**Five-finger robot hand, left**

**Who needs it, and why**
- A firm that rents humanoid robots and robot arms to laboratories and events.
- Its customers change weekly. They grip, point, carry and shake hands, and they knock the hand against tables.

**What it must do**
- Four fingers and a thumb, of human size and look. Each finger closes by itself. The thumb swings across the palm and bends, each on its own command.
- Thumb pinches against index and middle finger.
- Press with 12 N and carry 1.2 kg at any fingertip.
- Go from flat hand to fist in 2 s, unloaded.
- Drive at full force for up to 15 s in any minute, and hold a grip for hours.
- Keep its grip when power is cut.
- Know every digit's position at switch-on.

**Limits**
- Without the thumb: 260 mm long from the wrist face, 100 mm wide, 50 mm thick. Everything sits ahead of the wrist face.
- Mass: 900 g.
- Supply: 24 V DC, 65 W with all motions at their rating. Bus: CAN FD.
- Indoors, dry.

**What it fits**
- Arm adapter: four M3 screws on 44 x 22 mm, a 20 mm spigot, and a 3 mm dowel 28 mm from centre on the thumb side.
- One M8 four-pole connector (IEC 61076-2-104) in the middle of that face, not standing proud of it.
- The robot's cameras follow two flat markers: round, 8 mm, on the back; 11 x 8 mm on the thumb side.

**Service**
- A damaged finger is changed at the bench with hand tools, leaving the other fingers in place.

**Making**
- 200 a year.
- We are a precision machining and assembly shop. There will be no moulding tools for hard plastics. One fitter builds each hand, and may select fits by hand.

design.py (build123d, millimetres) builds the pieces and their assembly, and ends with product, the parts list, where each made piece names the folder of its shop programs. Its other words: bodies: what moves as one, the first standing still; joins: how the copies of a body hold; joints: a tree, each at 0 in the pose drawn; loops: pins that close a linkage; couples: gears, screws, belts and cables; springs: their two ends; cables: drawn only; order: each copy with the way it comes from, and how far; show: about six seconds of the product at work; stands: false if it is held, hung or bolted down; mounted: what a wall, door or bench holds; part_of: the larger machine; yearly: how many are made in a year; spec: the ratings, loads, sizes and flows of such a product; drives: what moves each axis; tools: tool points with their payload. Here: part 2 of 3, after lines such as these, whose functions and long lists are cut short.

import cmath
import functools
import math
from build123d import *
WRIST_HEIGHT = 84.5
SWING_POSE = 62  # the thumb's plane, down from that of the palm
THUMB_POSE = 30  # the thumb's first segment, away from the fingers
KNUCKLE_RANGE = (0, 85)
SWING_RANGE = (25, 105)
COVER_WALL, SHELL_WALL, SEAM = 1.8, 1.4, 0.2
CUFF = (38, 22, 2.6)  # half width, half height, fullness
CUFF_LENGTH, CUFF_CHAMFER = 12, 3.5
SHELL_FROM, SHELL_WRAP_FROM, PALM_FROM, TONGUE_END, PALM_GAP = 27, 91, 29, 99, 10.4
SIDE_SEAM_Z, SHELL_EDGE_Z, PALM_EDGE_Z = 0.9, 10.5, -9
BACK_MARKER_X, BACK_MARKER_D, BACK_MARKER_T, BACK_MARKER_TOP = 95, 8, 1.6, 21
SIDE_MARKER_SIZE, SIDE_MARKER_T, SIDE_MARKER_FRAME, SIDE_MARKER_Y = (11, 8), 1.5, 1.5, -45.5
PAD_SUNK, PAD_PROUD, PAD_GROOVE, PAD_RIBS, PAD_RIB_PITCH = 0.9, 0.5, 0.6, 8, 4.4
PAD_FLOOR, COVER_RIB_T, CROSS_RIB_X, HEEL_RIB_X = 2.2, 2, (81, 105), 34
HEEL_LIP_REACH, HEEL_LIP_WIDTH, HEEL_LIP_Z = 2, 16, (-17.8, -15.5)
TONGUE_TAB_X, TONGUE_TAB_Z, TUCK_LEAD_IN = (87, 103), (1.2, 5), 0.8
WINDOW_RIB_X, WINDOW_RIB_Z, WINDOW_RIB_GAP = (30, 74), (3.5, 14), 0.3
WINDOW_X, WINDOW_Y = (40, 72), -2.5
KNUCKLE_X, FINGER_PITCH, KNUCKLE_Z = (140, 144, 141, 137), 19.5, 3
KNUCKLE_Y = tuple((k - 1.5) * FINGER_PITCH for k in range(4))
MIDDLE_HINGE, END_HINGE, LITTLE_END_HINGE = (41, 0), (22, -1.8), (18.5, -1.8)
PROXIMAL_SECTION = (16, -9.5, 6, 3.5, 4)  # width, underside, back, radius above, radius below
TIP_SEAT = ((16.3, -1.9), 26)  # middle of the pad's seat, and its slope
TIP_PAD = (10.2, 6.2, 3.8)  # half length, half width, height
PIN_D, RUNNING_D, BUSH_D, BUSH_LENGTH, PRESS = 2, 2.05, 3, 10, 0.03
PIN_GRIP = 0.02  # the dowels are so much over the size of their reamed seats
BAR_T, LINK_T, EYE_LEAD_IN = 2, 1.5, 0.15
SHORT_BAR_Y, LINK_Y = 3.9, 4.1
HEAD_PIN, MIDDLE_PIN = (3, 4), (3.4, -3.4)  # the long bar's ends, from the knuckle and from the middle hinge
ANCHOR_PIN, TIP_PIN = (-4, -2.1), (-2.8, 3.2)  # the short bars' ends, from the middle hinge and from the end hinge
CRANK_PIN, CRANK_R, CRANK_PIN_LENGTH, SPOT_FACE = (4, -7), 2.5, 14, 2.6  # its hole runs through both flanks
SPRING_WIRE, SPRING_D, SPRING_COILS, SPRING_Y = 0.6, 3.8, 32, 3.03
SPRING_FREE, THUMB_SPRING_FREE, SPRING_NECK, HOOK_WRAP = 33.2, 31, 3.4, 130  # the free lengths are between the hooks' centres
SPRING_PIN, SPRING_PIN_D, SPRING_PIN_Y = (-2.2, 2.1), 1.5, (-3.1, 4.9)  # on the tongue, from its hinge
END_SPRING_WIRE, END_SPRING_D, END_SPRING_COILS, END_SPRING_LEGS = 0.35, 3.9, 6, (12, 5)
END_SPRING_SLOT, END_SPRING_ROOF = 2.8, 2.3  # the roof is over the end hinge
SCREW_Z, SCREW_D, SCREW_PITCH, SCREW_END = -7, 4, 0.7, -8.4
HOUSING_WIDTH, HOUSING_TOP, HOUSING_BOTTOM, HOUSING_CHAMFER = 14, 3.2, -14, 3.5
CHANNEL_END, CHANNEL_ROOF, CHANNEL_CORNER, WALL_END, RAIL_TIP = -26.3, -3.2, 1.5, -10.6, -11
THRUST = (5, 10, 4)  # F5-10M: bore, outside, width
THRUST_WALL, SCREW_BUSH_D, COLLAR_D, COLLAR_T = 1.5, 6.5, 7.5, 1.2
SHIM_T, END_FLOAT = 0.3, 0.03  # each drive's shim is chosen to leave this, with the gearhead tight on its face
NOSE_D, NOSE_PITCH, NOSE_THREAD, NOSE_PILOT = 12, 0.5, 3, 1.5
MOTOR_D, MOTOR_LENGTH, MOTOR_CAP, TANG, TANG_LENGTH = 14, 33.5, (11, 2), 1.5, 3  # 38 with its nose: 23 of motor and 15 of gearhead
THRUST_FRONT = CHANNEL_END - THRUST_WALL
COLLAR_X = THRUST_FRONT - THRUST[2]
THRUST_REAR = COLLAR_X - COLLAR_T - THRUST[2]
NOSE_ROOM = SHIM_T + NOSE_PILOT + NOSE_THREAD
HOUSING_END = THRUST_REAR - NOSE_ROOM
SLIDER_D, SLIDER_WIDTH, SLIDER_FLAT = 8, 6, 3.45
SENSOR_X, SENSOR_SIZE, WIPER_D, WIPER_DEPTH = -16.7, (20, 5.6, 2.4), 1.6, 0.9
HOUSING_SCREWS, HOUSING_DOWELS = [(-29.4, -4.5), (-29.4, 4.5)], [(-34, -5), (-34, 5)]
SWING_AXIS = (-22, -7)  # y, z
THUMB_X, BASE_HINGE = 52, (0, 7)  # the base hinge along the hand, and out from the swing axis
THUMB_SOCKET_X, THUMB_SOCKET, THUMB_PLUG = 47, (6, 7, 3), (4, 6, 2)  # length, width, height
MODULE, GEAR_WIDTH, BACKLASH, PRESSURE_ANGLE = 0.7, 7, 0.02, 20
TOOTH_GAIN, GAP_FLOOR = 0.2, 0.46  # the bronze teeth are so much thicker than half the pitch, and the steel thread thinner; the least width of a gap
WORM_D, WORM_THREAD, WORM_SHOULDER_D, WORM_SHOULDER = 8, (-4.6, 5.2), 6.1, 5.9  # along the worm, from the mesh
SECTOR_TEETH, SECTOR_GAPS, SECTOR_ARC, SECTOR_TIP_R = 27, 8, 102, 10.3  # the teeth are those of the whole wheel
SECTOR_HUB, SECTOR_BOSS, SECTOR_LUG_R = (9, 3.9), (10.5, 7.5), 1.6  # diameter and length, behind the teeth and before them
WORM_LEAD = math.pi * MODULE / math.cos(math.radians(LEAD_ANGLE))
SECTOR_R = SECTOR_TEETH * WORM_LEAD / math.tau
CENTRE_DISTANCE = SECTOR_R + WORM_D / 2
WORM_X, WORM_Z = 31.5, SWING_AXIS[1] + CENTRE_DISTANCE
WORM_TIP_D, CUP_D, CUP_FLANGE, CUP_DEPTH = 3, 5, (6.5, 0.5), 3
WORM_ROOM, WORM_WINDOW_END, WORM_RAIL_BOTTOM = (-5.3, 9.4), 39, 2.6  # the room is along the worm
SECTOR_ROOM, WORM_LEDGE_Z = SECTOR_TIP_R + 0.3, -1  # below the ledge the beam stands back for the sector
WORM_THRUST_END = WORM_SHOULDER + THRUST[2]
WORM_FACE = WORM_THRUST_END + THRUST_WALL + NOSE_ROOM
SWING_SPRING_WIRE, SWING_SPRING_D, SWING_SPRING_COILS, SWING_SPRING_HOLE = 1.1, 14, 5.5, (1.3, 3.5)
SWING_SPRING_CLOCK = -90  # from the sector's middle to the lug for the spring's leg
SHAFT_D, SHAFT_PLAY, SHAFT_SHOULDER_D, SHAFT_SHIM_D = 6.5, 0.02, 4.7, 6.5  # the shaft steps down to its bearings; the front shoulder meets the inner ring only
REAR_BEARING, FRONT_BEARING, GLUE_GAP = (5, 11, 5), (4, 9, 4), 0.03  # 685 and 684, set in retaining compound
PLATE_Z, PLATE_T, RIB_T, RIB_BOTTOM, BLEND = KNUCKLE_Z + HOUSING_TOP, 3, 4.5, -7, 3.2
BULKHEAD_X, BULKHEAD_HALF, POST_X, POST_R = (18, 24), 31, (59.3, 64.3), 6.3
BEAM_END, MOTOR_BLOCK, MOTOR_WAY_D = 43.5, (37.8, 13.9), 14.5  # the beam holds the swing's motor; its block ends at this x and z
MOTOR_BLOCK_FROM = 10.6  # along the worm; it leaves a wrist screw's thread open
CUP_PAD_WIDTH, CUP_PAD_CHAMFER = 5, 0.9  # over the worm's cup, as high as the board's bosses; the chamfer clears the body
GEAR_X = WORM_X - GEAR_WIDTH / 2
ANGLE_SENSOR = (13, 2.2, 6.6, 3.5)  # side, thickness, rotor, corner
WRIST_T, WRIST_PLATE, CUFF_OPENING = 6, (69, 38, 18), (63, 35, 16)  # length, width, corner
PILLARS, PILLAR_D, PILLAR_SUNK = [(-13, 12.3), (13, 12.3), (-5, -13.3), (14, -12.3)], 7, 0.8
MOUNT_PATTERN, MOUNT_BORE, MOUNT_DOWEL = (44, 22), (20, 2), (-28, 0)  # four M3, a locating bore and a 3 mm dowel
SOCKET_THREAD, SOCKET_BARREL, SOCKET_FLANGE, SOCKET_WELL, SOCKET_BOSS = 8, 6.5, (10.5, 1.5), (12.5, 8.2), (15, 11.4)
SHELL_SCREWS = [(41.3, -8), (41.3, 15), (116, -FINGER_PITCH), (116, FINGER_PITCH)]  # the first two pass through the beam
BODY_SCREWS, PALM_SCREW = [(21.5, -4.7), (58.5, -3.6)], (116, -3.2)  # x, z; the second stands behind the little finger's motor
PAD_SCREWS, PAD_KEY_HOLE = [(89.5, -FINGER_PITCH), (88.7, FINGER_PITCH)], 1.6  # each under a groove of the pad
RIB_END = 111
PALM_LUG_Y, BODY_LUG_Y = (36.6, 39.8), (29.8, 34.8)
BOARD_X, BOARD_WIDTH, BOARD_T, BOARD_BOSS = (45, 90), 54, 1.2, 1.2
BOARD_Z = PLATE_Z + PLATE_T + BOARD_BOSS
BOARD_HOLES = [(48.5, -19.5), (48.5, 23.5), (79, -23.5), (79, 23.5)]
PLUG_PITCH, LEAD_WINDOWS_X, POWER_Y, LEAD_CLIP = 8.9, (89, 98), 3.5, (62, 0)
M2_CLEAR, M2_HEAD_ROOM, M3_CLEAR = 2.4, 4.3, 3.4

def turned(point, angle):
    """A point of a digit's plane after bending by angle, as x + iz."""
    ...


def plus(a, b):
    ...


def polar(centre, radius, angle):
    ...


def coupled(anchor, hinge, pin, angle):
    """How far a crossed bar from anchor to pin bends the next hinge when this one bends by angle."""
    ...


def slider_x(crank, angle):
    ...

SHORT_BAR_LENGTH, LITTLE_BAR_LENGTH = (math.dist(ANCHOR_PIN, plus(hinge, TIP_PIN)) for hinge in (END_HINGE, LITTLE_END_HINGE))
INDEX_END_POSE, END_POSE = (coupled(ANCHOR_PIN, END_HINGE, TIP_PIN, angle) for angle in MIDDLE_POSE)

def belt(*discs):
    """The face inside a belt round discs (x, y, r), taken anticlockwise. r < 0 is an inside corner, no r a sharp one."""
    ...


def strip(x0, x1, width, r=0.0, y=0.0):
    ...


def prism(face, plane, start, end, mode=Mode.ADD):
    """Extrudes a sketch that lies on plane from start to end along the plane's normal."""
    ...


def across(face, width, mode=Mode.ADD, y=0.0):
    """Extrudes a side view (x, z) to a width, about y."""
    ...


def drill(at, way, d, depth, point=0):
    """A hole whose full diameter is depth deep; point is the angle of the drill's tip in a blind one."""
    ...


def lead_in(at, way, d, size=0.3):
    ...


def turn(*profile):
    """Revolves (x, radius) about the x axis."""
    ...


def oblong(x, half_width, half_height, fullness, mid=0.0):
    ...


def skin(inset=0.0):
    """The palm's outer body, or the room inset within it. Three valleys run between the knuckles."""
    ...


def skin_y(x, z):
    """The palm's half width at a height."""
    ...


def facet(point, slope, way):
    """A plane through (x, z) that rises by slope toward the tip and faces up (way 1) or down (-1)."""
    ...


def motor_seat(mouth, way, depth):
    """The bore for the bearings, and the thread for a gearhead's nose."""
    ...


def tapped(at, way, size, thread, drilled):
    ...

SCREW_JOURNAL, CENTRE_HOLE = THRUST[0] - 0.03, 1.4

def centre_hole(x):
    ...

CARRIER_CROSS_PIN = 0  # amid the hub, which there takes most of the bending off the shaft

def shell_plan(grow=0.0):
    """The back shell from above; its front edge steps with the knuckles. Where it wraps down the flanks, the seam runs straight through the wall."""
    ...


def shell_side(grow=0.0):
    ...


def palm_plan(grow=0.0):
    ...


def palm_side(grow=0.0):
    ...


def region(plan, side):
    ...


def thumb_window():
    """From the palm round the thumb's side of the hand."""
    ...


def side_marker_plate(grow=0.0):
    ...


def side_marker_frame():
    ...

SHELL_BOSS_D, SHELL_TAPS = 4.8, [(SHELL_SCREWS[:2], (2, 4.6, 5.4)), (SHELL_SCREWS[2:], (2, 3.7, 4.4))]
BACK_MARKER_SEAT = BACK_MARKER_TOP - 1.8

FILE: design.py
def make_back_shell():
    r, foot = BACK_MARKER_D / 2, PLATE_Z + PLATE_T
    with BuildPart() as p:
        add(skin())
        side_marker_frame()
        with BuildSketch(Plane.XZ):
            with BuildLine():
                Polyline((BACK_MARKER_X + r + 5, 18), (BACK_MARKER_X, 18), (BACK_MARKER_X, BACK_MARKER_TOP), (BACK_MARKER_X + r + 1.3, BACK_MARKER_TOP))
                RadiusArc((BACK_MARKER_X + r + 1.3, BACK_MARKER_TOP), (BACK_MARKER_X + r + 5, 18), -9)
            make_face()
        revolve(axis=Axis((BACK_MARKER_X, 0, 0), (0, 0, 1)))
        drill((BACK_MARKER_X, 0, BACK_MARKER_SEAT), (0, 0, 1), BACK_MARKER_D + 0.5, 5)
        room = skin(SHELL_WALL).cut(*(Solid.make_cone(SHELL_BOSS_D / 2, SHELL_BOSS_D / 2 + 1.8, 12, Plane((*point, foot))) for point in SHELL_SCREWS))
        add(room, mode=Mode.SUBTRACT)
        add(shell_region(), mode=Mode.INTERSECT)
        for points, tap in SHELL_TAPS:
            for point in points:
                tapped((*point, foot), (0, 0, 1), *tap)
    return p.part


def shell_region():
    """All that the shell may fill: its outline, and the bosses below its edge."""
    return region(shell_plan(), shell_side()).fuse(*(Solid.make_cylinder(SHELL_BOSS_D / 2 + 1, 15, Plane((*point, PLATE_Z))) for point in SHELL_SCREWS))


def side_screw(x, z, seat, side=1):
    """A countersunk M2 through a cover's flank, on a pad that reaches in to the frame."""
    face = skin_y(x, z)
    prism(Face(Wire.make_circle(2.9)).moved(Location((x, z))), Plane.XZ, *sorted((-side * seat, -side * (face - 1.2))))
    drill((x, side * 50, z), (0, -side, 0), M2_CLEAR, 22)
    drill((x, side * 50, z), (0, -side, 0), 4.5, 50 - screw_head_y(x, z))
    lead_in((x, side * screw_head_y(x, z), z), (0, -side, 0), M2_CLEAR, (4.5 - M2_CLEAR) / 2)


def screw_head_y(x, z):
    return round(skin_y(x, z) - 0.5, 1)


def centred(length, width, r, grow=0.0):
    return strip(-length / 2 - grow, length / 2 + grow, width + 2 * grow, r + grow)


def tongue_tabs():
    """The tongues' ends lie between the back shell and the outer drive housings."""
    (root, end), flank, outside = TONGUE_TAB_X, KNUCKLE_Y[-1] + HOUSING_WIDTH / 2 + SEAM, skin_y(TONGUE_END, 0)
    with BuildPart() as p:
        prism(belt((root, outside), (TONGUE_END - 1, flank), (end - TUCK_LEAD_IN, flank), (end, flank + TUCK_LEAD_IN), (end, outside)), Plane.XY, *TONGUE_TAB_Z)
        mirror(about=Plane.XZ)
        add(skin(SHELL_WALL + SEAM), mode=Mode.INTERSECT)
    return p.part


def window_rib():
    """Backs the tongue's neck over the thumb's window, and follows the frame's edge."""
    with BuildPart() as p:
        prism(strip(*WINDOW_RIB_X, 20, 0, -BULKHEAD_HALF - 10), Plane.XY, *WINDOW_RIB_Z)
        prism(plate_plan().moved(Pos(0, -WINDOW_RIB_GAP)), Plane.XY, *WINDOW_RIB_Z, Mode.SUBTRACT)
    return p.part


def make_body():
    with BuildPart() as p:
        add(skin())
        add(Solid.make_loft([oblong(0, *CUFF), oblong(CUFF_LENGTH, *CUFF), oblong(CUFF_LENGTH + CUFF_CHAMFER + 0.7, CUFF[0] - 3, CUFF[1] - 3, CUFF[2])], ruled=True))
        add(skin(COVER_WALL).cut(window_rib()), mode=Mode.SUBTRACT)
        prism(centred(*CUFF_OPENING), Plane.YZ, 0, CUFF_LENGTH, Mode.SUBTRACT)
        prism(centred(*WRIST_PLATE, SEAM), Plane.YZ, 0, WRIST_T, Mode.SUBTRACT)
        prism(strip(TONGUE_END - SEAM, 160, 120), Plane.XY, -40, 40, Mode.SUBTRACT)
        add(region(shell_plan(SEAM), shell_side(SEAM)), mode=Mode.SUBTRACT)
        add(region(palm_plan(SEAM), palm_side(SEAM)), mode=Mode.SUBTRACT)
        add(thumb_window(), mode=Mode.SUBTRACT)
        add(tongue_tabs())
        for (x, z), seat in zip(BODY_SCREWS, (BULKHEAD_HALF, BODY_LUG_Y[1])):
            side_screw(x, z, seat)
    return p.part


def pad_plan(grow=0.0):
    """The palm pad: its edge toward the wrist slants."""
    return belt((77, 27, 7 + grow), (84, -22, 5 + grow), (106, -22, 5 + grow), (103, 26, 8 + grow))


def pad_grooves():
    grooves = []
    for k in range(PAD_RIBS):
        x = 73.5 + k * PAD_RIB_PITCH
        lean = 9 - 0.75 * k
        first = -6 if k == 0 else -24
        path = Edge.make_three_point_arc((x, 30.5), (x + lean * 0.62, 5), (x + lean * (0.8 if k == 0 else 1), first))
        with BuildSketch() as groove:
            SlotArc(path, 1.3)
        grooves.append(groove.face())
    return grooves


def make_palm_pad():
    with BuildPart() as p:
        prism(pad_plan(), Plane.XY, -30, -5)
        add(skin(-PAD_PROUD), mode=Mode.INTERSECT)
        add(skin(PAD_SUNK), mode=Mode.SUBTRACT)
        add(pad_groove_cutter(), mode=Mode.SUBTRACT)
        # A hexagon key reaches the palm cover's screws through the grooves' floors
        for point in PAD_SCREWS:
            drill((*point, -30), (0, 0, 1), PAD_KEY_HOLE, 25)
    return p.part


def pad_groove_cutter():
    with BuildPart() as p:
        for groove in pad_grooves():
            prism(groove, Plane.XY, -30, -5)
        add(skin(PAD_GROOVE - PAD_PROUD), mode=Mode.SUBTRACT)
    return p.part


def palm_cover_backing():
    """What stands into the cover's hollow: its lip, the pad's floor, and ribs that lead a grip into the frame and the drive housings."""
    lip, housings = KNUCKLE_Z + SCREW_Z - SLIDER_D / 2 - 0.7, KNUCKLE_Z + HOUSING_BOTTOM
    with BuildPart() as p:
        prism(pad_plan(2), Plane.XY, -30, -5)
        add(skin(PAD_SUNK + PAD_FLOOR), mode=Mode.SUBTRACT)
        for x, y in zip(KNUCKLE_X, KNUCKLE_Y):
            prism(strip(x - PALM_GAP - 3, 160, FINGER_PITCH + 8 * (abs(y) > FINGER_PITCH), 0, y + math.copysign(4, y) * (abs(y) > FINGER_PITCH)), Plane.XY, -30, lip)
        for start, y in ((WINDOW_X[1] + 3, -FINGER_PITCH), (WINDOW_X[1] + 3, 0), (HEEL_RIB_X, FINGER_PITCH)):
            prism(strip(start, RIB_END - 1, COVER_RIB_T, 0, y), Plane.XY, -30, RIB_BOTTOM if y else housings)
        for x, top, (left, right) in ((CROSS_RIB_X[0], housings - 0.4, (-33, 33)), (CROSS_RIB_X[1], housings, (-35, 35)), (HEEL_RIB_X, RIB_BOTTOM, (-8, FINGER_PITCH + 1))):
            prism(strip(x - COVER_RIB_T / 2, x + COVER_RIB_T / 2, right - left, 0, (left + right) / 2), Plane.XY, -30, top)
    return p.part


def palm_region():
    """All that the palm cover may fill: its outline, and the ribs above its edge."""
    with BuildPart() as p:
        add(region(palm_plan(), palm_side()))
        prism(strip(HEEL_RIB_X - COVER_RIB_T, RIB_END, 2 * (FINGER_PITCH + COVER_RIB_T)), Plane.XY, PALM_EDGE_Z, 0)
    return p.part


def make_palm_cover():
    nose, (under, top) = PALM_FROM - HEEL_LIP_REACH, HEEL_LIP_Z
    with BuildPart() as p:
        add(skin())
        side_marker_frame()
        add(skin(COVER_WALL).cut(palm_cover_backing()), mode=Mode.SUBTRACT)
        add(palm_region(), mode=Mode.INTERSECT)
        across(belt((0, -40), (90, -40), (110, -19.5), (126, -8, 8), (134, 5), (0, 5)), 110, Mode.INTERSECT)
        for x, y in zip(KNUCKLE_X, KNUCKLE_Y):
            prism(strip(x - PALM_GAP, 150, PROXIMAL_SECTION[0] + 1.6, 1, y), Plane.XY, -30, 10, Mode.SUBTRACT)
        add(thumb_window(), mode=Mode.SUBTRACT)
        add(Solid.extrude(Plane.XY.offset(-30) * pad_plan(0.4), (0, 0, 25)).cut(skin(PAD_SUNK)), mode=Mode.SUBTRACT)
        side_screw(*PALM_SCREW, PALM_LUG_Y[1])
        # A lip at the heel tucks under the body's edge
        root = under - COVER_WALL / 2
        across(belt((nose, top), (nose, under + TUCK_LEAD_IN), (nose + TUCK_LEAD_IN, under), (PALM_FROM, under), (PALM_FROM, root), (HEEL_RIB_X, root), (HEEL_RIB_X, top)), HEEL_LIP_WIDTH)
        # Two posts reach the frame's ribs; the pad hides their screws and keeps them captive
        for x, y in PAD_SCREWS:
            add(Solid.make_cylinder(3, 12, Plane((x, y, RIB_BOTTOM), z_dir=(0, 0, -1))) & skin(PAD_SUNK + 0.4))
            drill((x, y, RIB_BOTTOM), (0, 0, -1), M2_CLEAR, 15)
            drill((x, y, RIB_BOTTOM - 2), (0, 0, -1), M2_HEAD_ROOM, 15)
    return p.part


def make_back_marker():
    with BuildPart() as p:
        turn((0, 0), (BACK_MARKER_T, 0), (BACK_MARKER_T, BACK_MARKER_D / 2 - 0.5), (BACK_MARKER_T - 0.5, BACK_MARKER_D / 2), (0, BACK_MARKER_D / 2))
    return p.part


def make_side_marker():
    with BuildPart() as p:
        prism(side_marker_plate(), Plane.XY, 0, SIDE_MARKER_T)
    return p.part


# ---------------------------------------------------------------- frame and wrist
def plate_plan():
    front = [(x - 11, y + side * 7.5) for x, y in zip(KNUCKLE_X, KNUCKLE_Y) for side in (-1, 1)]
    return belt((BULKHEAD_X[0], -BULKHEAD_HALF), (50, -BULKHEAD_HALF), (103, -38), (front[0][0], -38), *front[1:-1], (front[-1][0], 38), (103, 38), (50, BULKHEAD_HALF), (BULKHEAD_X[0], BULKHEAD_HALF))


def bulkhead_section():
    low, lower, high, higher = PILLARS[2], PILLARS[3], PILLARS[1], PILLARS[0]
    return belt((*SWING_AXIS, 7.3), (*low, 4.4), (*lower, 4.4), (BULKHEAD_HALF - 2, RIB_BOTTOM, 2), (BULKHEAD_HALF, PLATE_Z + PLATE_T), (*high, 4.4), (*higher, 4.4),
                (-BULKHEAD_HALF, PLATE_Z + PLATE_T), (-BULKHEAD_HALF, WORM_RAIL_BOTTOM))


def rib(wall, y, r=BLEND):
    """A rib that blends into the wall from which it starts."""
    return strip(wall - 1, RIB_END, RIB_T + 2 * r, 0, y) - [strip(wall, RIB_END + 10, 20, r, y + side * (RIB_T / 2 + 10)) for side in (-1, 1)]


WORM_Y = [SWING_AXIS[0] + along for along in WORM_ROOM]


def worm_room(end, wall=WORM_Y[1]):
    return strip(BULKHEAD_X[1], end, wall - WORM_Y[0], BLEND, (wall + WORM_Y[0]) / 2)


def hangers():
    """What stands on the plate's palm side: plan, lower end, upper end. The beam and the rail lie on either side of the worm."""
    lug = lambda x, span: strip(x - 2.7, x + 2.7, span[1] - span[0], 0, sum(span) / 2)
    beside = lambda left, right, wall=WORM_Y[1]: strip(BULKHEAD_X[1] - 1, BEAM_END, right - left, 0, (left + right) / 2) - worm_room(60, wall)
    beam = lambda wall: beside(wall - BLEND, BULKHEAD_HALF, wall)
    return [(strip(*POST_X, 2 * POST_R, 0, SWING_AXIS[0]), SWING_AXIS[1] - POST_R, PLATE_Z),
            (beam(SWING_AXIS[0] + SECTOR_ROOM), RIB_BOTTOM, PLATE_Z), (beam(WORM_Y[1]), WORM_LEDGE_Z, PLATE_Z), (beside(-BULKHEAD_HALF, WORM_Y[0] + BLEND), WORM_RAIL_BOTTOM, PLATE_Z),
            (rib(BEAM_END, FINGER_PITCH), RIB_BOTTOM, PLATE_Z), (rib(POST_X[1], -FINGER_PITCH) & strip(0, RIB_END, 2 * POST_R, 0, SWING_AXIS[0]), RIB_BOTTOM, PLATE_Z),
            (lug(BODY_SCREWS[1][0], BODY_LUG_Y), BODY_SCREWS[1][1] - 2.7, PLATE_Z + 1), (lug(PALM_SCREW[0], PALM_LUG_Y), PALM_SCREW[1] - 2.7, PLATE_Z + 1.5)]


def motor_block():
    return strip(BULKHEAD_X[1] - 1, MOTOR_BLOCK[0], WORM_FACE - MOTOR_BLOCK_FROM, 0, SWING_AXIS[0] + (WORM_FACE + MOTOR_BLOCK_FROM) / 2)


def cup_pad():
    """Seen along x."""
    edge, foot = -BULKHEAD_HALF, PLATE_Z + PLATE_T
    return belt((edge, foot), (WORM_Y[0], foot), (WORM_Y[0], BOARD_Z), (edge + CUP_PAD_CHAMFER, BOARD_Z), (edge, BOARD_Z - CUP_PAD_CHAMFER))


def plate_windows():
    """Four for the leads, one for the worm, and one in which the thumb's lobe swings."""
    spans = [(-31.5, -22), (-17, -2), (2, 17), (22, 31.5)]
    return [*(strip(*LEAD_WINDOWS_X, b - a, BLEND, (a + b) / 2) for a, b in spans), worm_room(WORM_WINDOW_END), strip(THUMB_X - 7.5, POST_X[0], 20, BLEND, -33)]


def housing_points(point):
    return [plus(knuckle, point) for knuckle in zip(KNUCKLE_X, KNUCKLE_Y)]


LEAD_HOLE = (POWER_Y, 13.2, 4.5)  # y, z, diameter
SHAFT_PASSAGE, POST_PASSAGE, RIB_TAP = 9.4, 7, (2, 5.2, 6)
WORM_MOUTH, WORM_BORE_DEPTH = (WORM_X, SWING_AXIS[0] + WORM_FACE, WORM_Z), WORM_FACE - WORM_SHOULDER
SWING_SPRING_X = GEAR_X + GEAR_WIDTH + 0.3 + SWING_SPRING_WIRE / 2
SWING_SPRING_FOOT = (SWING_SPRING_X + SWING_SPRING_COILS * SWING_SPRING_WIRE, SWING_AXIS[0] - SWING_SPRING_D / 2)


def make_frame():
    top, (rear, front) = PLATE_Z + PLATE_T, BULKHEAD_X
    with BuildPart() as p:
        prism(plate_plan(), Plane.XY, PLATE_Z, top)
        prism(bulkhead_section(), Plane.YZ, rear, front)
        for plan, low, high in hangers():
            prism(plan, Plane.XY, low, high)
        prism(motor_block(), Plane.XY, top, MOTOR_BLOCK[1])
        prism(cup_pad(), Plane.YZ, WORM_X - CUP_PAD_WIDTH / 2, WORM_X + CUP_PAD_WIDTH / 2)
        for window in plate_windows():
            prism(window, Plane.XY, PLATE_Z, top, Mode.SUBTRACT)
        with Locations(*((*point, top) for point in BOARD_HOLES)):
            Cylinder(2.5, BOARD_BOSS, align=(Align.CENTER, Align.CENTER, Align.MIN))
        for points, d in ((BOARD_HOLES, 2), (SHELL_SCREWS, M2_CLEAR), *((housing_points(s), RUNNING_D) for s in HOUSING_DOWELS), *((housing_points(s), M2_CLEAR) for s in HOUSING_SCREWS)):
            for point in points:
                drill((*point, PLATE_Z), (0, 0, 1), d, 5)
        for point in SHELL_SCREWS[:2]:
            drill((*point, RIB_BOTTOM), (0, 0, 1), M2_CLEAR, PLATE_Z - RIB_BOTTOM)
        for point in PAD_SCREWS:
            tapped((*point, RIB_BOTTOM), (0, 0, 1), *RIB_TAP)
        # The swing shaft's bearing seats, in line
        drill((rear, *SWING_AXIS), (1, 0, 0), REAR_BEARING[1] + GLUE_GAP, REAR_BEARING[2])
        lead_in((rear, *SWING_AXIS), (1, 0, 0), REAR_BEARING[1])
        drill((rear, *SWING_AXIS), (1, 0, 0), SHAFT_PASSAGE, front - rear)
        drill((POST_X[0], *SWING_AXIS), (1, 0, 0), FRONT_BEARING[1] + GLUE_GAP, FRONT_BEARING[2])
        drill((POST_X[0], *SWING_AXIS), (1, 0, 0), POST_PASSAGE, POST_X[1] - POST_X[0] + 2, 140)
        # The swing motor's way and thread, and the seats of the worm's bearings, in line
        drill(WORM_MOUTH, (0, 1, 0), MOTOR_WAY_D, BULKHEAD_HALF - WORM_MOUTH[1])
        motor_seat(WORM_MOUTH, (0, -1, 0), WORM_BORE_DEPTH)
        drill(WORM_MOUTH, (0, -1, 0), CUP_D, BULKHEAD_HALF + WORM_MOUTH[1])
        drill((*SWING_SPRING_FOOT, WORM_RAIL_BOTTOM), (0, 0, 1), SWING_SPRING_HOLE[0], top - WORM_RAIL_BOTTOM)
        drill((rear, *LEAD_HOLE[:2]), (1, 0, 0), LEAD_HOLE[2], front - rear)
        for point in PILLARS:
            drill((rear, *point), (1, 0, 0), 3, front - rear)
            drill((rear, *point), (1, 0, 0), PILLAR_D + 0.1, PILLAR_SUNK)
        tapped((BODY_SCREWS[0][0], BULKHEAD_HALF, BODY_SCREWS[0][1]), (0, -1, 0), *RIB_TAP)
        for (x, z), span in ((BODY_SCREWS[1], BODY_LUG_Y), (PALM_SCREW, PALM_LUG_Y)):
            drill((x, span[0], z), (0, 1, 0), 2, span[1] - span[0])
    return p.part


MOUNT_HOLES = [(a * MOUNT_PATTERN[0] / 2, b * MOUNT_PATTERN[1] / 2) for a in (-1, 1) for b in (-1, 1)]
PILLAR_LENGTH, HEAD_SUNK = BULKHEAD_X[0] + PILLAR_SUNK, 3.2


def make_wrist_plate():
    """Built with its mounting face on z = 0."""
    with BuildPart() as p:
        prism(centred(*WRIST_PLATE), Plane.XY, 0, WRIST_T)
        with Locations(*PILLARS):
            Cylinder(PILLAR_D / 2, PILLAR_LENGTH, align=(Align.CENTER, Align.CENTER, Align.MIN))
        Cylinder(SOCKET_BOSS[0] / 2, SOCKET_BOSS[1], align=(Align.CENTER, Align.CENTER, Align.MIN))
        for point in PILLARS:
            drill((*point, 0), (0, 0, 1), M3_CLEAR, PILLAR_LENGTH)
            drill((*point, 0), (0, 0, 1), 6, HEAD_SUNK)
        for point in MOUNT_HOLES:
            drill((*point, 0), (0, 0, 1), 3, WRIST_T)
        drill((*MOUNT_DOWEL, 0), (0, 0, 1), 3, WRIST_T)
        drill((0, 0, 0), (0, 0, 1), *MOUNT_BORE)
        lead_in((0, 0, 0), (0, 0, 1), MOUNT_BORE[0])
        drill((0, 0, 0), (0, 0, 1), *SOCKET_WELL)
        drill((0, 0, 0), (0, 0, 1), SOCKET_THREAD, SOCKET_BOSS[1])
    return p.part


def board_outline():
    return strip(0, BOARD_X[1] - BOARD_X[0], BOARD_WIDTH, 1)


def make_board():
    with BuildPart() as p:
        prism(board_outline(), Plane.XY, 0, BOARD_T)
        for x, y in BOARD_HOLES:
            drill((x - BOARD_X[0], y, 0), (0, 0, 1), 2.2, BOARD_T)
    return p.part


# ---------------------------------------------------------------- worm drive of the swing
WORM_TIP, WORM_TAIL = WORM_ROOM[0] + CUP_FLANGE[1] - CUP_DEPTH, WORM_THRUST_END + THRUST_WALL + 0.15
WORM_OUTER_R, WORM_ROOT_R = WORM_D / 2 + MODULE, WORM_D / 2 - 1.25 * MODULE
THROAT_R, GAP_FLOOR_R = WORM_D / 2 - MODULE, WORM_D / 2 + 1.25 * MODULE  # the sector's tips and roots, about the worm's axis


def worm_gap(radius):
    """The width of the thread's groove."""
    return WORM_LEAD / 2 + TOOTH_GAIN + BACKLASH + 2 * (radius - WORM_D / 2) * math.tan(math.radians(PRESSURE_ANGLE))

def flank_angle(r, z, side):
    """How far the thread reaches round the sector as it rolls through a gap, at radius r and z off the middle plane."""
    helix = lambda depth: WORM_LEAD * math.atan2(z, depth) / math.tau
    span = math.acos(min((CENTRE_DISTANCE - math.sqrt(GAP_FLOOR_R ** 2 - z ** 2)) / r, 1))
    angles = [helix(CENTRE_DISTANCE - r) / SECTOR_R + side * GAP_FLOOR / 2 / r]
    for roll in (span * k / 100 for k in range(-100, 101)):
        depth = CENTRE_DISTANCE - r * math.cos(roll)
        flank = helix(depth) + side * (WORM_LEAD - worm_gap(math.hypot(depth, z)) + 2 * BACKLASH) / 2
        angles.append(roll + (flank - r * math.sin(roll)) / SECTOR_R)
    return math.degrees(max(angles) if side > 0 else min(angles))


def tooth_gap():
    """The gap on +x, about the middle plane. It wraps round the worm, so that the flanks bear along a line."""
    sections = []
    for k in range(-5, 6):
        z = (GEAR_WIDTH / 2 + 0.05) * math.sin(k * math.pi / 15) / math.sin(math.pi / 3)
        floor = CENTRE_DISTANCE - math.sqrt(GAP_FLOOR_R ** 2 - z ** 2)
        radii = [floor + (SECTOR_TIP_R + 0.1 - floor) * (n / 7) ** 2 for n in range(8)]
        left, right = ([Vector(*polar((0, 0), r, flank_angle(r, z, side)), z) for r in radii] for side in (-1, 1))
        flanks = [Edge.make_spline(points, parameters=list(range(8))) for points in (left, right[::-1])]
        sections.append(Wire([flanks[0], Edge.make_line(left[-1], right[-1]), flanks[1], Edge.make_line(right[0], left[0])]))
    return Solid.make_loft(sections)


GAP_ANGLES = [(k - (SECTOR_GAPS - 1) / 2) * 360 / SECTOR_TEETH for k in range(SECTOR_GAPS)]
SECTOR_CLOCK, SECTOR_PIN_Z = sum(SWING_RANGE) / 2, -SECTOR_HUB[1] / 2  # from the sector's middle to its cross pin
SECTOR_LUG = polar((0, 0), SWING_SPRING_D / 2, SWING_SPRING_CLOCK)


def sector_outline():
    """Hollowed between the lug and the last tooth, to pass under the worm."""
    reach, hollow = SECTOR_TIP_R + 0.5, (*polar((0, 0), SECTOR_TIP_R + 2, -72), -4.2)
    return belt((0, 0, SECTOR_BOSS[0] / 2 + 0.3), (*SECTOR_LUG, SECTOR_LUG_R), hollow, polar((0, 0), reach, -SECTOR_ARC / 2), (2 * reach, 0), polar((0, 0), reach, SECTOR_ARC / 2))


def make_sector():
    """Throated teeth for a right-hand worm. The boss is the spring's mandrel."""
    gap = tooth_gap()
    with BuildPart() as p:
        prism(Face(Wire.make_circle(SECTOR_TIP_R)), Plane.XY, 0, GEAR_WIDTH)
        with Locations((0, 0, GEAR_WIDTH / 2)):
            Torus(CENTRE_DISTANCE, THROAT_R, rotation=(0, 0, 180), mode=Mode.SUBTRACT)
        prism(sector_outline(), Plane.XY, -1, GEAR_WIDTH + 1, Mode.INTERSECT)
        with Locations(*(Pos(0, 0, GEAR_WIDTH / 2) * Rot(0, 0, angle) for angle in GAP_ANGLES)):
            add(gap, mode=Mode.SUBTRACT)
        prism(Face(Wire.make_circle(SECTOR_HUB[0] / 2)), Plane.XY, -SECTOR_HUB[1], 0)
        prism(Face(Wire.make_circle(SECTOR_BOSS[0] / 2)), Plane.XY, GEAR_WIDTH, GEAR_WIDTH + SECTOR_BOSS[1])
        drill((0, 0, -10), (0, 0, 1), SHAFT_D, 30)
        drill((*polar((0, 0), -6, SECTOR_CLOCK), SECTOR_PIN_Z), (*polar((0, 0), 1, SECTOR_CLOCK), 0), PIN_D, 12)
        drill((*SECTOR_LUG, GEAR_WIDTH), (0, 0, -1), *SWING_SPRING_HOLE, 118)
    return p.part


def worm_profile():
    """(z, radius) from the tip, which runs on the cup's floor, to the tail."""
    tip, journal, (start, end) = WORM_TIP_D / 2 - 0.015, SCREW_JOURNAL / 2, WORM_THREAD
    return [(WORM_TIP, tip - 0.5), (WORM_TIP + 0.5, tip), (start, tip), (start, WORM_OUTER_R), (end, WORM_OUTER_R), (end, WORM_SHOULDER_D / 2),
            (WORM_SHOULDER, WORM_SHOULDER_D / 2), (WORM_SHOULDER, journal), (WORM_TAIL - 0.1, journal), (WORM_TAIL, journal - 0.1)]


def make_worm():
    """One right-hand start; on +x its groove lies at the mesh."""
    section = Plane.XZ * Face(Wire.make_polygon([(r, side * worm_gap(r) / 2) for r, side in ((WORM_ROOT_R, -1), (WORM_OUTER_R + 0.2, -1), (WORM_OUTER_R + 0.2, 1), (WORM_ROOT_R, 1))]))
    groove = Solid.sweep(section, Wire([Edge.make_helix(WORM_LEAD, WORM_LEAD, WORM_D / 2)]), is_frenet=True)
    with BuildPart() as p:
        add(round_part((0, WORM_TIP), *((r, z) for z, r in worm_profile()), (0, WORM_TAIL)))
        for k in range(math.floor(WORM_THREAD[0] / WORM_LEAD) - 1, math.ceil(WORM_THREAD[1] / WORM_LEAD)):
            add(Pos(0, 0, k * WORM_LEAD) * groove, mode=Mode.SUBTRACT)
        prism(strip(-4, 4, TANG + 0.1), Plane.XY, WORM_TAIL - TANG_LENGTH, WORM_TAIL, Mode.SUBTRACT)
    return p.part


def cup_profile():
    """(x, radius) from the closed end; x = 0 is the face of the frame's rail."""
    end, r = -BULKHEAD_HALF - WORM_Y[0], (CUP_D - GLUE_GAP) / 2
    return [(end, r - 0.3), (end + 0.3, r), (0, r), (0, CUP_FLANGE[0] / 2), (CUP_FLANGE[1], CUP_FLANGE[0] / 2)]


def make_worm_cup():
    outside = cup_profile()
    with BuildPart() as p:
        turn((outside[0][0], 0), *outside, (CUP_FLANGE[1], 0))
        drill((CUP_FLANGE[1], 0, 0), (-1, 0, 0), WORM_TIP_D, CUP_DEPTH)
        lead_in((CUP_FLANGE[1], 0, 0), (-1, 0, 0), WORM_TIP_D)
    return p.part


# One shoulder of the shaft lies on the front bearing, and a chosen shim fills the gap between the other and the rear one; sector and carrier don't touch
SHAFT_X = (BULKHEAD_X[0] - ANGLE_SENSOR[1] - 0.4, BULKHEAD_X[1], POST_X[0], POST_X[0] + FRONT_BEARING[2])  # end, shoulder, shoulder, end
SHAFT_SHIM_X = (BULKHEAD_X[0] + REAR_BEARING[2], SHAFT_X[1])
SHAFT_PINS = (GEAR_X + SECTOR_PIN_Z, THUMB_X + CARRIER_CROSS_PIN)


def shaft_profile():
    (start, back, shoulder, end), r, face = SHAFT_X, (SHAFT_D - SHAFT_PLAY) / 2, SHAFT_SHOULDER_D / 2
    rear, front = REAR_BEARING[0] / 2, FRONT_BEARING[0] / 2
    return [(start, 0), (end, 0), (end, front - 0.3), (end - 0.3, front), (shoulder, front), (shoulder, face), (shoulder - (r - face), r),
            (back, r), (back, rear), (start + 0.3, rear), (start, rear - 0.3)]


def make_swing_shaft():
    with BuildPart() as p:
        turn(*shaft_profile())
        centre_hole(SHAFT_X[-1])
        for x in SHAFT_PINS:
            drill((x, -5, 0), (0, 1, 0), PIN_D, 10)
    return p.part


# ---------------------------------------------------------------- bought parts
def round_part(*profile):
    """Revolves (radius, z) about the z axis."""
    with BuildPart() as p:
        revolve(Plane.XZ * Face(Wire.make_polygon(profile)), Axis.Z)
    return p.part


def make_cap_screw(d, length):
    head, key = {1.6: (3, 1.5), 2: (3.8, 1.5), 3: (5.5, 2.5)}[d]
    with BuildPart() as p:
        add(round_part((0, -length), (d / 2 - 0.2, -length), (d / 2, 0.2 - length), (d / 2, 0), (head / 2, 0), (head / 2, 0.9 * d), (head / 2 - 0.1 * d, d), (0, d)))
        with BuildSketch(Plane.XY.offset(d)):
            RegularPolygon(key / 2, 6, major_radius=False)
        extrude(amount=-0.55 * d, mode=Mode.SUBTRACT)
    return p.part


def make_countersunk_screw(length):
    with BuildPart() as p:
        add(round_part((0, -length), (0.8, -length), (1, 0.2 - length), (1, -1.24), (2.24, 0), (0, 0)))
        with BuildSketch():
            RegularPolygon(0.65, 6, major_radius=False)
        extrude(amount=-0.85, mode=Mode.SUBTRACT)
    return p.part


def make_dowel(d, length):
    r = (d + PIN_GRIP) / 2
    return round_part((0, 0), (0.4 * d, 0), (r, 0.1 * d), (r, length - 0.1 * d), (0.4 * d, length), (0, length))


def tube(bore, outside, z0, z1):
    return round_part((bore / 2, z0), (outside / 2, z0), (outside / 2, z1), (bore / 2, z1))


def make_inner_ring(bore, outside, width):
    return tube(bore, bore + 0.32 * (outside - bore), 0, width)


def make_outer_ring(bore, outside, width):
    return tube(bore + 0.34 * (outside - bore), outside, 0, width)


def wire(d, *edges):
    path = Wire(edges)
    return Solid.sweep(Face(Wire.make_circle(d / 2, Plane(path @ 0, z_dir=path % 0))), path)


def hook(x, r, start, leg_end):
    """An open hook about (x, 0, 0), and its leg, which leaves it at the angle start."""
    at = lambda angle: (x + r * math.cos(math.radians(angle)), 0, r * math.sin(math.radians(angle)))
    return wire(SPRING_WIRE, Edge.make_line((leg_end, 0, at(start)[2]), at(start)), Edge.make_three_point_arc(*(at(start - HOOK_WRAP * t) for t in (0, 0.5, 1))))


def make_spring(span, free):
    rear, front = (BUSH_D + PRESS + SPRING_WIRE) / 2, (SPRING_PIN_D + 0.05 + SPRING_WIRE) / 2
    end, r = SPRING_NECK + (SPRING_COILS + 1) * SPRING_WIRE + span - free, SPRING_D / 2
    with BuildPart() as p:
        turn((SPRING_NECK, r - SPRING_WIRE), (end, r - SPRING_WIRE), (end, r), (SPRING_NECK, r))
        add(hook(0, rear, 270, SPRING_NECK + 0.5))
        add(hook(span, front, 90, end - 0.5))
    return p.part


END_SPRING_R, END_SPRING_Y = END_SPRING_D / 2, END_SPRING_COILS * END_SPRING_WIRE / 2


def end_spring_legs(angle):
    """Root and tip of each leg, in the middle phalanx's frame from the end hinge; the tips lie under the roofs of notch and slot."""
    legs = []
    for way, length, bend in ((-1, END_SPRING_LEGS[0], 0), (1, END_SPRING_LEGS[1], angle)):
        ends = (turned(point, bend) for point in ((0, END_SPRING_R), (way * length, END_SPRING_ROOF - END_SPRING_WIRE / 2)))
        legs.append([(point.real, way * END_SPRING_Y, point.imag) for point in ends])
    return legs


def make_end_spring(angle):
    with BuildPart() as p:
        across(Face(Wire.make_circle(END_SPRING_R + END_SPRING_WIRE / 2), [Wire.make_circle(END_SPRING_R - END_SPRING_WIRE / 2)]), 2 * END_SPRING_Y + END_SPRING_WIRE)
        for leg in end_spring_legs(angle):
            add(wire(END_SPRING_WIRE - 0.02, Edge.make_line(*leg)))
    return p.part


SECTOR_POSE = 90 + SWING_POSE - SECTOR_CLOCK
SWING_SPRING_LEGS = [[(x, *polar((0, 0), SWING_SPRING_D / 2, SECTOR_POSE + SWING_SPRING_CLOCK)) for x in (SWING_SPRING_X, SWING_SPRING_X - SWING_SPRING_HOLE[1])],
                     [(SWING_SPRING_FOOT[0], -SWING_SPRING_D / 2, z) for z in (0, PLATE_Z - SWING_AXIS[1])]]


def make_swing_spring():
    r, half, (start, end) = SWING_SPRING_D / 2, SWING_SPRING_WIRE / 2, (SWING_SPRING_X, SWING_SPRING_FOOT[0])
    with BuildPart() as p:
        turn((start - half, r - half), (end + half, r - half), (end + half, r + half), (start - half, r + half))
        for leg in SWING_SPRING_LEGS:
            add(wire(SWING_SPRING_WIRE - 0.02, Edge.make_line(*leg)))
    return p.part


def make_spring_pin():
    return tube(SPRING_PIN_D - 0.6, SPRING_PIN_D + 0.04, *SPRING_PIN_Y)


def make_shim():
    return tube(THRUST[0] + 0.05, THRUST[1] - 0.05, END_FLOAT, SHIM_T)


def make_shaft_shim():
    return tube(REAR_BEARING[0] + 0.05, SHAFT_SHIM_D, *SHAFT_SHIM_X)


def make_thrust_washer():
    return tube(THRUST[0] + 0.2, THRUST[1], 0, 1.2)


def make_thrust_race():
    """The balls in their cage, with the washer that turns."""
    return round_part((3.1, 1.2), (4.4, 1.2), (4.4, 2.8), (4.9, 2.8), (4.9, THRUST[2]), (THRUST[0] / 2, THRUST[2]), (THRUST[0] / 2, 2.8), (3.1, 2.8))


def make_gearmotor():
    """The gearhead's face is on z = 0; its threaded nose and pilot stand above, and the terminal cap is at the far end."""
    r, cap, nose, pilot, back = MOTOR_D / 2, MOTOR_CAP[0] / 2, NOSE_THREAD + NOSE_PILOT, THRUST[1] / 2 - 0.02, MOTOR_CAP[1] - MOTOR_LENGTH
    return round_part((0, -MOTOR_LENGTH), (cap, -MOTOR_LENGTH), (cap, back), (r, back), (r, 0), (NOSE_D / 2, 0), (NOSE_D / 2, NOSE_THREAD), (pilot, NOSE_THREAD), (pilot, nose),
                      (1.55, nose), (1.55, -3), (0, -3))


def make_gearmotor_shaft():
    nose = NOSE_THREAD + NOSE_PILOT
    with BuildPart() as p:
        add(round_part((0, -2.95), (1.5, -2.95), (1.5, nose + TANG_LENGTH), (0, nose + TANG_LENGTH)))
        for side in (-1, 1):
            prism(strip(-3, 3, 2, 0, side * (TANG / 2 + 1.025)), Plane.XY, nose + 0.1, 10, Mode.SUBTRACT)
    return p.part


SENSOR_Z = HOUSING_TOP - SENSOR_SIZE[2] - 0.1


def make_slide_sensor():
    length, width, height = SENSOR_SIZE
    with BuildPart() as p:
        prism(strip(-length / 2, length / 2, width, 1.3), Plane.XY, 0, height)
        prism(strip(-8.3, 8.3, 3.1), Plane.XY, 0.5, 1.6, Mode.SUBTRACT)
        prism(strip(-7, 7, 1.7), Plane.XY, 0, 1, Mode.SUBTRACT)
    return p.part


def make_wiper():
    with BuildPart() as p:
        prism(strip(-1.5, 1.5, 3), Plane.XY, 0.55, 1.55)
        prism(Face(Wire.make_circle(WIPER_D / 2 - 0.02)), Plane.XY, SCREW_Z + SLIDER_FLAT - WIPER_DEPTH + 0.1 - SENSOR_Z, 0.55)
    return p.part


def make_angle_sensor():
    side, thickness, rotor, corner = ANGLE_SENSOR
    with BuildPart() as p:
        prism(centred(side, side, corner), Plane.XY, 0, thickness)
        drill((0, 0, 0), (0, 0, 1), rotor + 0.1, thickness)
    return p.part


def make_angle_rotor():
    return tube(REAR_BEARING[0] + GLUE_GAP, ANGLE_SENSOR[2], 0.2, ANGLE_SENSOR[1] + 0.2)


def make_cable_bush():
    r, length = LEAD_HOLE[2] / 2, BULKHEAD_X[1] - BULKHEAD_X[0]
    return round_part((1.55, -0.8), (r + 0.75, -0.8), (r + 0.75, 0), (r + 0.04, 0), (r + 0.04, length), (1.55, length))


SOCKET_TAIL = SOCKET_BOSS[1] - SOCKET_WELL[1] + 1.4


def make_socket():
    """Its flange seats on z = 0; the barrel with the four pins points to -z."""
    r, (flange, thick) = SOCKET_THREAD / 2, SOCKET_FLANGE
    mouth, back = -thick - SOCKET_BARREL, SOCKET_BOSS[1] - SOCKET_WELL[1]
    with BuildPart() as p:
        add(round_part((0, -thick), (2.8, -thick), (2.8, mouth), (r - 0.4, mouth), (r, mouth + 0.4), (r, 0), (r, back), (3.4, back), (3.4, SOCKET_TAIL), (0, SOCKET_TAIL)))
        with BuildSketch():
            RegularPolygon(flange / 2, 6)
        extrude(amount=-thick)
        with Locations((-1.7, 0.5, -thick), (1.7, 0.5, -thick), (-1.1, -1.4, -thick), (1.1, -1.4, -thick)):
            Cylinder(0.5, 4, align=(Align.CENTER, Align.CENTER, Align.MAX))
    return p.part


def plug_section(grow=0.0):
    """One corner is cut off as a key."""
    y, z = THUMB_PLUG[1] / 2 + grow, THUMB_PLUG[2] / 2 + grow
    return belt((-y, -z), (y - 0.7, -z), (y, 0.7 - z), (y, z), (-y, z))


def make_thumb_socket():
    with BuildPart() as p:
        prism(centred(*THUMB_SOCKET[1:], 0.3), Plane.YZ, 0, THUMB_SOCKET[0])
        prism(plug_section(), Plane.YZ, 0, THUMB_PLUG[0] + 0.2, Mode.SUBTRACT)
    return p.part


def make_thumb_plug():
    with BuildPart() as p:
        prism(centred(THUMB_SOCKET[1], THUMB_SOCKET[2] - 0.4, 0.3), Plane.YZ, -3, 0)
        prism(plug_section(0.02), Plane.YZ, 0, THUMB_PLUG[0])
    return p.part


def make_lead_clip():
    """It hangs from z = 0, and holds a lead along x."""
    with BuildPart() as p:
        prism(centred(6, 6, 1), Plane.XY, -0.6, 0)
        prism(strip(-1.5, 1.5, 3.2), Plane.XY, -3, -0.6)
        drill((-3, 0, -1.6), (1, 0, 0), 1.3, 6)
        prism(strip(-3, 3, 0.8), Plane.XY, -3, -1.6, Mode.SUBTRACT)
    return p.part


# ---------------------------------------------------------------- places, bodies, joints and order
HAND = Pos(0, 0, WRIST_HEIGHT)
ALONG_X, ALONG_Y, AGAINST_X = Location(Plane.YZ), Rot(-90, 0, 0), Location(Plane.YZ) * Rot(180, 0, 0)
places, bodies, joins, joints, loops, couples, springs, drives, tools, cables = {}, {"palm": []}, [], [], [], [], [], [], [], []


def put(piece, place, body, *held):
    """One more copy of a piece; held: pairs of another copy and the join to it."""
    places.setdefault(piece, []).append(place)
    copy = f"{piece}-{len(places[piece])}"
    bodies.setdefault(body, []).append(copy)
    joins.extend([copy, other, how] for other, how in zip(held[::2], held[1::2]))
    return copy


def on(frame, point, y=0.0):
    return frame * Pos(point[0], y, point[1])


def bent(frame, hinge, angle):
    return on(frame, hinge) * Rot(0, angle, 0)


def where(frame, *point):
    return [round(v, 4) for v in (frame * Pos(*point)).position]


def toward(frame, *way):
    return [round(v, 6) for v in (frame * Pos(*way)).position - frame.position]


def step(copies, frame, way, travel):
    return {"put": copies if isinstance(copies, list) else [copies], "from": toward(frame, *way), "travel": travel}


def hinge(name, base, moves, frame, **more):
    joints.append({"name": name, "type": "hinge", "on": base, "moves": moves, "at": where(frame, 0, 0, 0), "axis": toward(frame, 0, 1, 0), **more})


def pin(frame, point, length, body, holder, y=0.0, d=PIN_D, how="press"):
    """A dowel along y, put in from +y, or from -y if it lies on that side."""
    copy = put(f"Dowel {d}x{length}", on(frame, point, y - length / 2) * ALONG_Y, body, holder, how)
    return step(copy, frame, (0, -1 if y < 0 else 1, 0), length + 8)


def along(copies, frame, *moves):
    """A step with several straight moves, from its place outward."""
    return {"put": copies if isinstance(copies, list) else [copies], "path": [toward(frame, *move) for move in moves]}


def bushed(frame, point, body, holder, piece="Hinge bush"):
    return step(put(piece, on(frame, point) * Rot(0, 0, -90), body, holder, "press"), frame, (0, 1, 0), 22)


def laid(start, end, thickness, y):
    a, b = on(start, (0, 0), y + thickness / 2), on(end, (0, 0), y + thickness / 2)
    return Location(Plane(a.position, x_dir=b.position - a.position, z_dir=toward(start, 0, -1, 0)))


def coupler(name, start, base, end, follower, y=0.0):
    """A body that turns on a pin of base at start, and closes a loop on a pin of follower at end."""
    hinge(name, base, name, on(start, (0, 0), y))
    loops.append({"between": [name, follower], "at": where(end, 0, y, 0), "axis": toward(end, 0, 1, 0)})


def bar(piece, name, start, base, end, follower, thickness, y=0.0):
    coupler(name, start, base, end, follower, y)
    return put(piece, laid(start, end, thickness, y), name)


def preload(piece, start, yoke, phalanx, tongue, follower):
    """A spring of 6 to 10.5 N from the link spacer to the pin on the next tongue. It pulls the digit open, so that a grip finds no play to take up."""
    a, b = on(start, (0, 0), SPRING_Y), on(tongue, SPRING_PIN, SPRING_Y)
    place = Location(Plane(a.position, x_dir=b.position - a.position, y_dir=toward(start, 0, 1, 0)))
    spring = put(piece, place, phalanx)
    springs.append({"copy": spring, "from": [yoke, where(a, 0, 0, 0)], "to": [follower, where(b, 0, 0, 0)]})
    return along(spring, place, (-0.5, 0, 0), (0, 0, -12))


def spring_pin(tongue, body, holder):
    return step(put("Spring pin", on(tongue, SPRING_PIN) * ALONG_Y, body, holder, "press"), tongue, (0, 1, 0), 14)


def thrust_bearing(place, fixed, turning):
    return [put("Thrust washer", place, fixed), put("Thrust race", place, turning)]


def gearmotor(piece, face, body, holder, turning):
    """Its nose, set with threadlocker, closes the bearings' bore over the shim; its tang drives the slot of screw or worm."""
    shim = put("Shim", face * Pos(0, 0, NOSE_ROOM) * Rot(180, 0, 0), body)
    motor = [put(piece, face, body, holder, "glue"), put(f"{piece} shaft", face, turning)]
    return shim, motor


def screw_drive(name, knuckle, body, link, crank, angle, slider_piece, motor_piece):
    """Housing, gearmotor, screw, slider, yoke and sensor; the yoke works the crank pin of link."""
    axis, travel, crank = on(knuckle, (0, SCREW_Z)), slider_x(crank, angle), on(bent(knuckle, (0, 0), angle), crank)
    screw, slide, yoke, trunnion = f"{name} screw", f"{name} slider", f"{name} link", on(knuckle, (travel, SCREW_Z))
    housing = put("Drive housing", knuckle, body)
    joints.append({"name": slide, "type": "slide", "on": body, "moves": slide, "at": where(trunnion, 0, 0, 0), "axis": toward(knuckle, 1, 0, 0)})
    joints.append({"name": screw, "type": "hinge", "on": body, "moves": screw, "at": where(axis, COLLAR_X, 0, 0), "axis": toward(knuckle, 1, 0, 0)})
    slider, spindle = put(slider_piece, trunnion, slide), put("Lead screw", axis, screw)
    couples.append({"follows": screw, "drive": slide, "ratio": -360 / SCREW_PITCH, "between": [spindle, slider]})
    coupler(yoke, trunnion, slide, crank, link)
    links = [put("Drive link", laid(trunnion, crank, LINK_T, y), yoke) for y in (-LINK_Y, LINK_Y)]
    spacer = put("Link spacer", crank * Rot(0, 0, -90), yoke, links[0], "press", links[1], "press")
    guide = put("Screw bush", axis * Pos(CHANNEL_END - THRUST_WALL / 2, 0, 0), body, housing, "press")
    thrust = [thrust_bearing(place, body, screw) for place in (axis * Pos(THRUST_FRONT, 0, 0) * AGAINST_X, axis * Pos(THRUST_REAR, 0, 0) * ALONG_X)]
    shim, motor = gearmotor(motor_piece, axis * Pos(HOUSING_END, 0, 0) * ALONG_X * Rot(0, 0, 90), body, housing, screw)
    sensor = [put("Slide sensor", on(knuckle, (SENSOR_X, SENSOR_Z)), body, housing, "glue"), put("Wiper", on(knuckle, (travel, SENSOR_Z)), slide, slider, "glue")]
    behind = lambda copies, far: step(copies, knuckle, (-1, 0, 0), far)
    steps = [{"put": [housing]}, bushed(knuckle, (0, 0), body, housing), behind(guide, 18),
             {"group": slide, "steps": [{"put": [links[0]]}, step(spacer, knuckle, (0, 1, 0), 8), step(slider, knuckle, (0, 1, 0), 10), step(links[1], knuckle, (0, 1, 0), 8)]},
             step(f"@{slide}", knuckle, (1, 0, 0), 30), behind(thrust[0], 16), behind(spindle, 38), behind(thrust[1], 11), behind(shim, 7), behind(motor, 10),
             step(sensor, knuckle, (0, 0, 1), 10)]
    return steps, motor, trunnion, crank


def housing_dowels(knuckle, seat, body, housing):
    return step([put("Dowel 2x6", knuckle * Pos(*point, seat - 6), body, housing, "press") for point in HOUSING_DOWELS], knuckle, (0, 0, 1), 8)


def housing_screws(knuckle, seat, length, body):
    return [put(f"Screw M2x{length}", knuckle * Pos(*point, seat), body) for point in HOUSING_SCREWS]


def finger(name, knuckle, angle):
    end, middle_piece, bar_piece = (LITTLE_END_HINGE, "Little phalanx", "Little bar") if name == "little" else (END_HINGE, "Middle phalanx", "Short bar")
    middle_angle = coupled(HEAD_PIN, MIDDLE_HINGE, MIDDLE_PIN, angle)
    first = bent(knuckle, (0, 0), angle)
    second = bent(first, MIDDLE_HINGE, middle_angle)
    third = bent(second, end, coupled(ANCHOR_PIN, end, TIP_PIN, middle_angle))
    a, b, c, anchor, seat = f"{name} proximal", f"{name} middle", f"{name} tip", plus(MIDDLE_HINGE, ANCHOR_PIN), third * facet(*TIP_SEAT, -1).location
    hinge(f"{name} knuckle", "palm", a, first, range=[v - angle for v in KNUCKLE_RANGE])
    hinge(f"{name} middle joint", a, b, second)
    hinge(f"{name} end joint", b, c, third)
    steps, motor, _, crank = screw_drive(name, knuckle, "palm", a, CRANK_PIN, angle, "Slider", "Gearmotor")
    housing, proximal, middle, tip = steps[0]["put"][0], put("Proximal phalanx", first, a), put(middle_piece, second, b), put("Fingertip", third, c)
    long_bar = bar("Long bar", f"{name} long bar", on(knuckle, HEAD_PIN), "palm", on(second, MIDDLE_PIN), b, BAR_T)
    short = [bar(bar_piece, f"{name} short bar {k}", on(first, anchor), a, on(third, TIP_PIN), c, LINK_T, y) for k, y in ((1, -SHORT_BAR_Y), (2, SHORT_BAR_Y))]
    stub, kind = PROXIMAL_SECTION[0] / 2 - 2.5, "Index " if name == "index" else ""
    # 1.5 to 4 N mm hold the tip open against the short bars
    end_spring, legs = put(f"{kind}end spring".capitalize(), on(second, end), b), end_spring_legs(INDEX_END_POSE if kind else END_POSE)
    springs.append({"copy": end_spring, "from": [b, where(on(second, end), *legs[0][1])], "to": [c, where(on(second, end), *legs[1][1])]})
    steps += [step(long_bar, first, (1, 0, 0), 10), pin(knuckle, HEAD_PIN, 8, "palm", housing), preload(f"{kind}spring".capitalize(), crank, f"{name} link", a, second, b),
              along(proximal, first, (5, 0, 0), (0, 0, 0.8 if kind else 1.3), (50, 0, 0)), pin(first, (0, 0), 16, a, proximal), pin(first, CRANK_PIN, CRANK_PIN_LENGTH, a, proximal),
              {"group": b, "steps": [{"put": [middle]}, bushed(second, (0, 0), b, middle), spring_pin(second, b, middle)]}, step(f"@{b}", second, (1, 0, 0), 15),
              pin(first, MIDDLE_HINGE, 16, a, proximal), pin(second, MIDDLE_PIN, 5, b, middle),
              {"group": c, "steps": [{"put": [tip]}, step(put("Finger pad", seat, c, tip, "glue"), seat, (0, 0, 1), 6), step(end_spring, third, (0, 0, -1), 12), bushed(third, (0, 0), c, tip),
                                     pin(third, TIP_PIN, 9.5, c, tip), step(short[0], third, (0, -1, 0), 8), step(short[1], third, (0, 1, 0), 8)]}, step(f"@{c}", first, (0, 0, -1), 30),
              pin(second, end, 14, b, middle), pin(first, anchor, 5, a, proximal, stub), pin(first, anchor, 5, a, proximal, -stub), housing_dowels(knuckle, HOUSING_TOP + PLATE_T, "palm", housing)]
    # 141 mN m on the greased screw (friction 0.12) gives 390 N, and 344 N after slider and pins, on an arm of 7 with the finger straight; there 12 N at the tip asks most, 290 N
    drives.append({"joint": f"{name} knuckle", "by": motor, "rated": 2.4, "peak": 3.4, "speed": 53})
    tools.append({"on": tip, "at": where(seat, 3, 0, TIP_PAD[2]), "payload_kg": 1.2})
    return [{"group": name, "steps": steps}, step(f"@{name}", HAND, (0, 0, -1), 35), step(housing_screws(knuckle, HOUSING_TOP + PLATE_T, 6, "palm"), HAND, (0, 0, 1), 10)]


SWING = HAND * Pos(0, *SWING_AXIS) * Rot(90 + SWING_POSE, 0, 0)
CARRIER = SWING * Pos(THUMB_X, 0, 0)
METACARPAL = bent(CARRIER, BASE_HINGE, -THUMB_POSE)
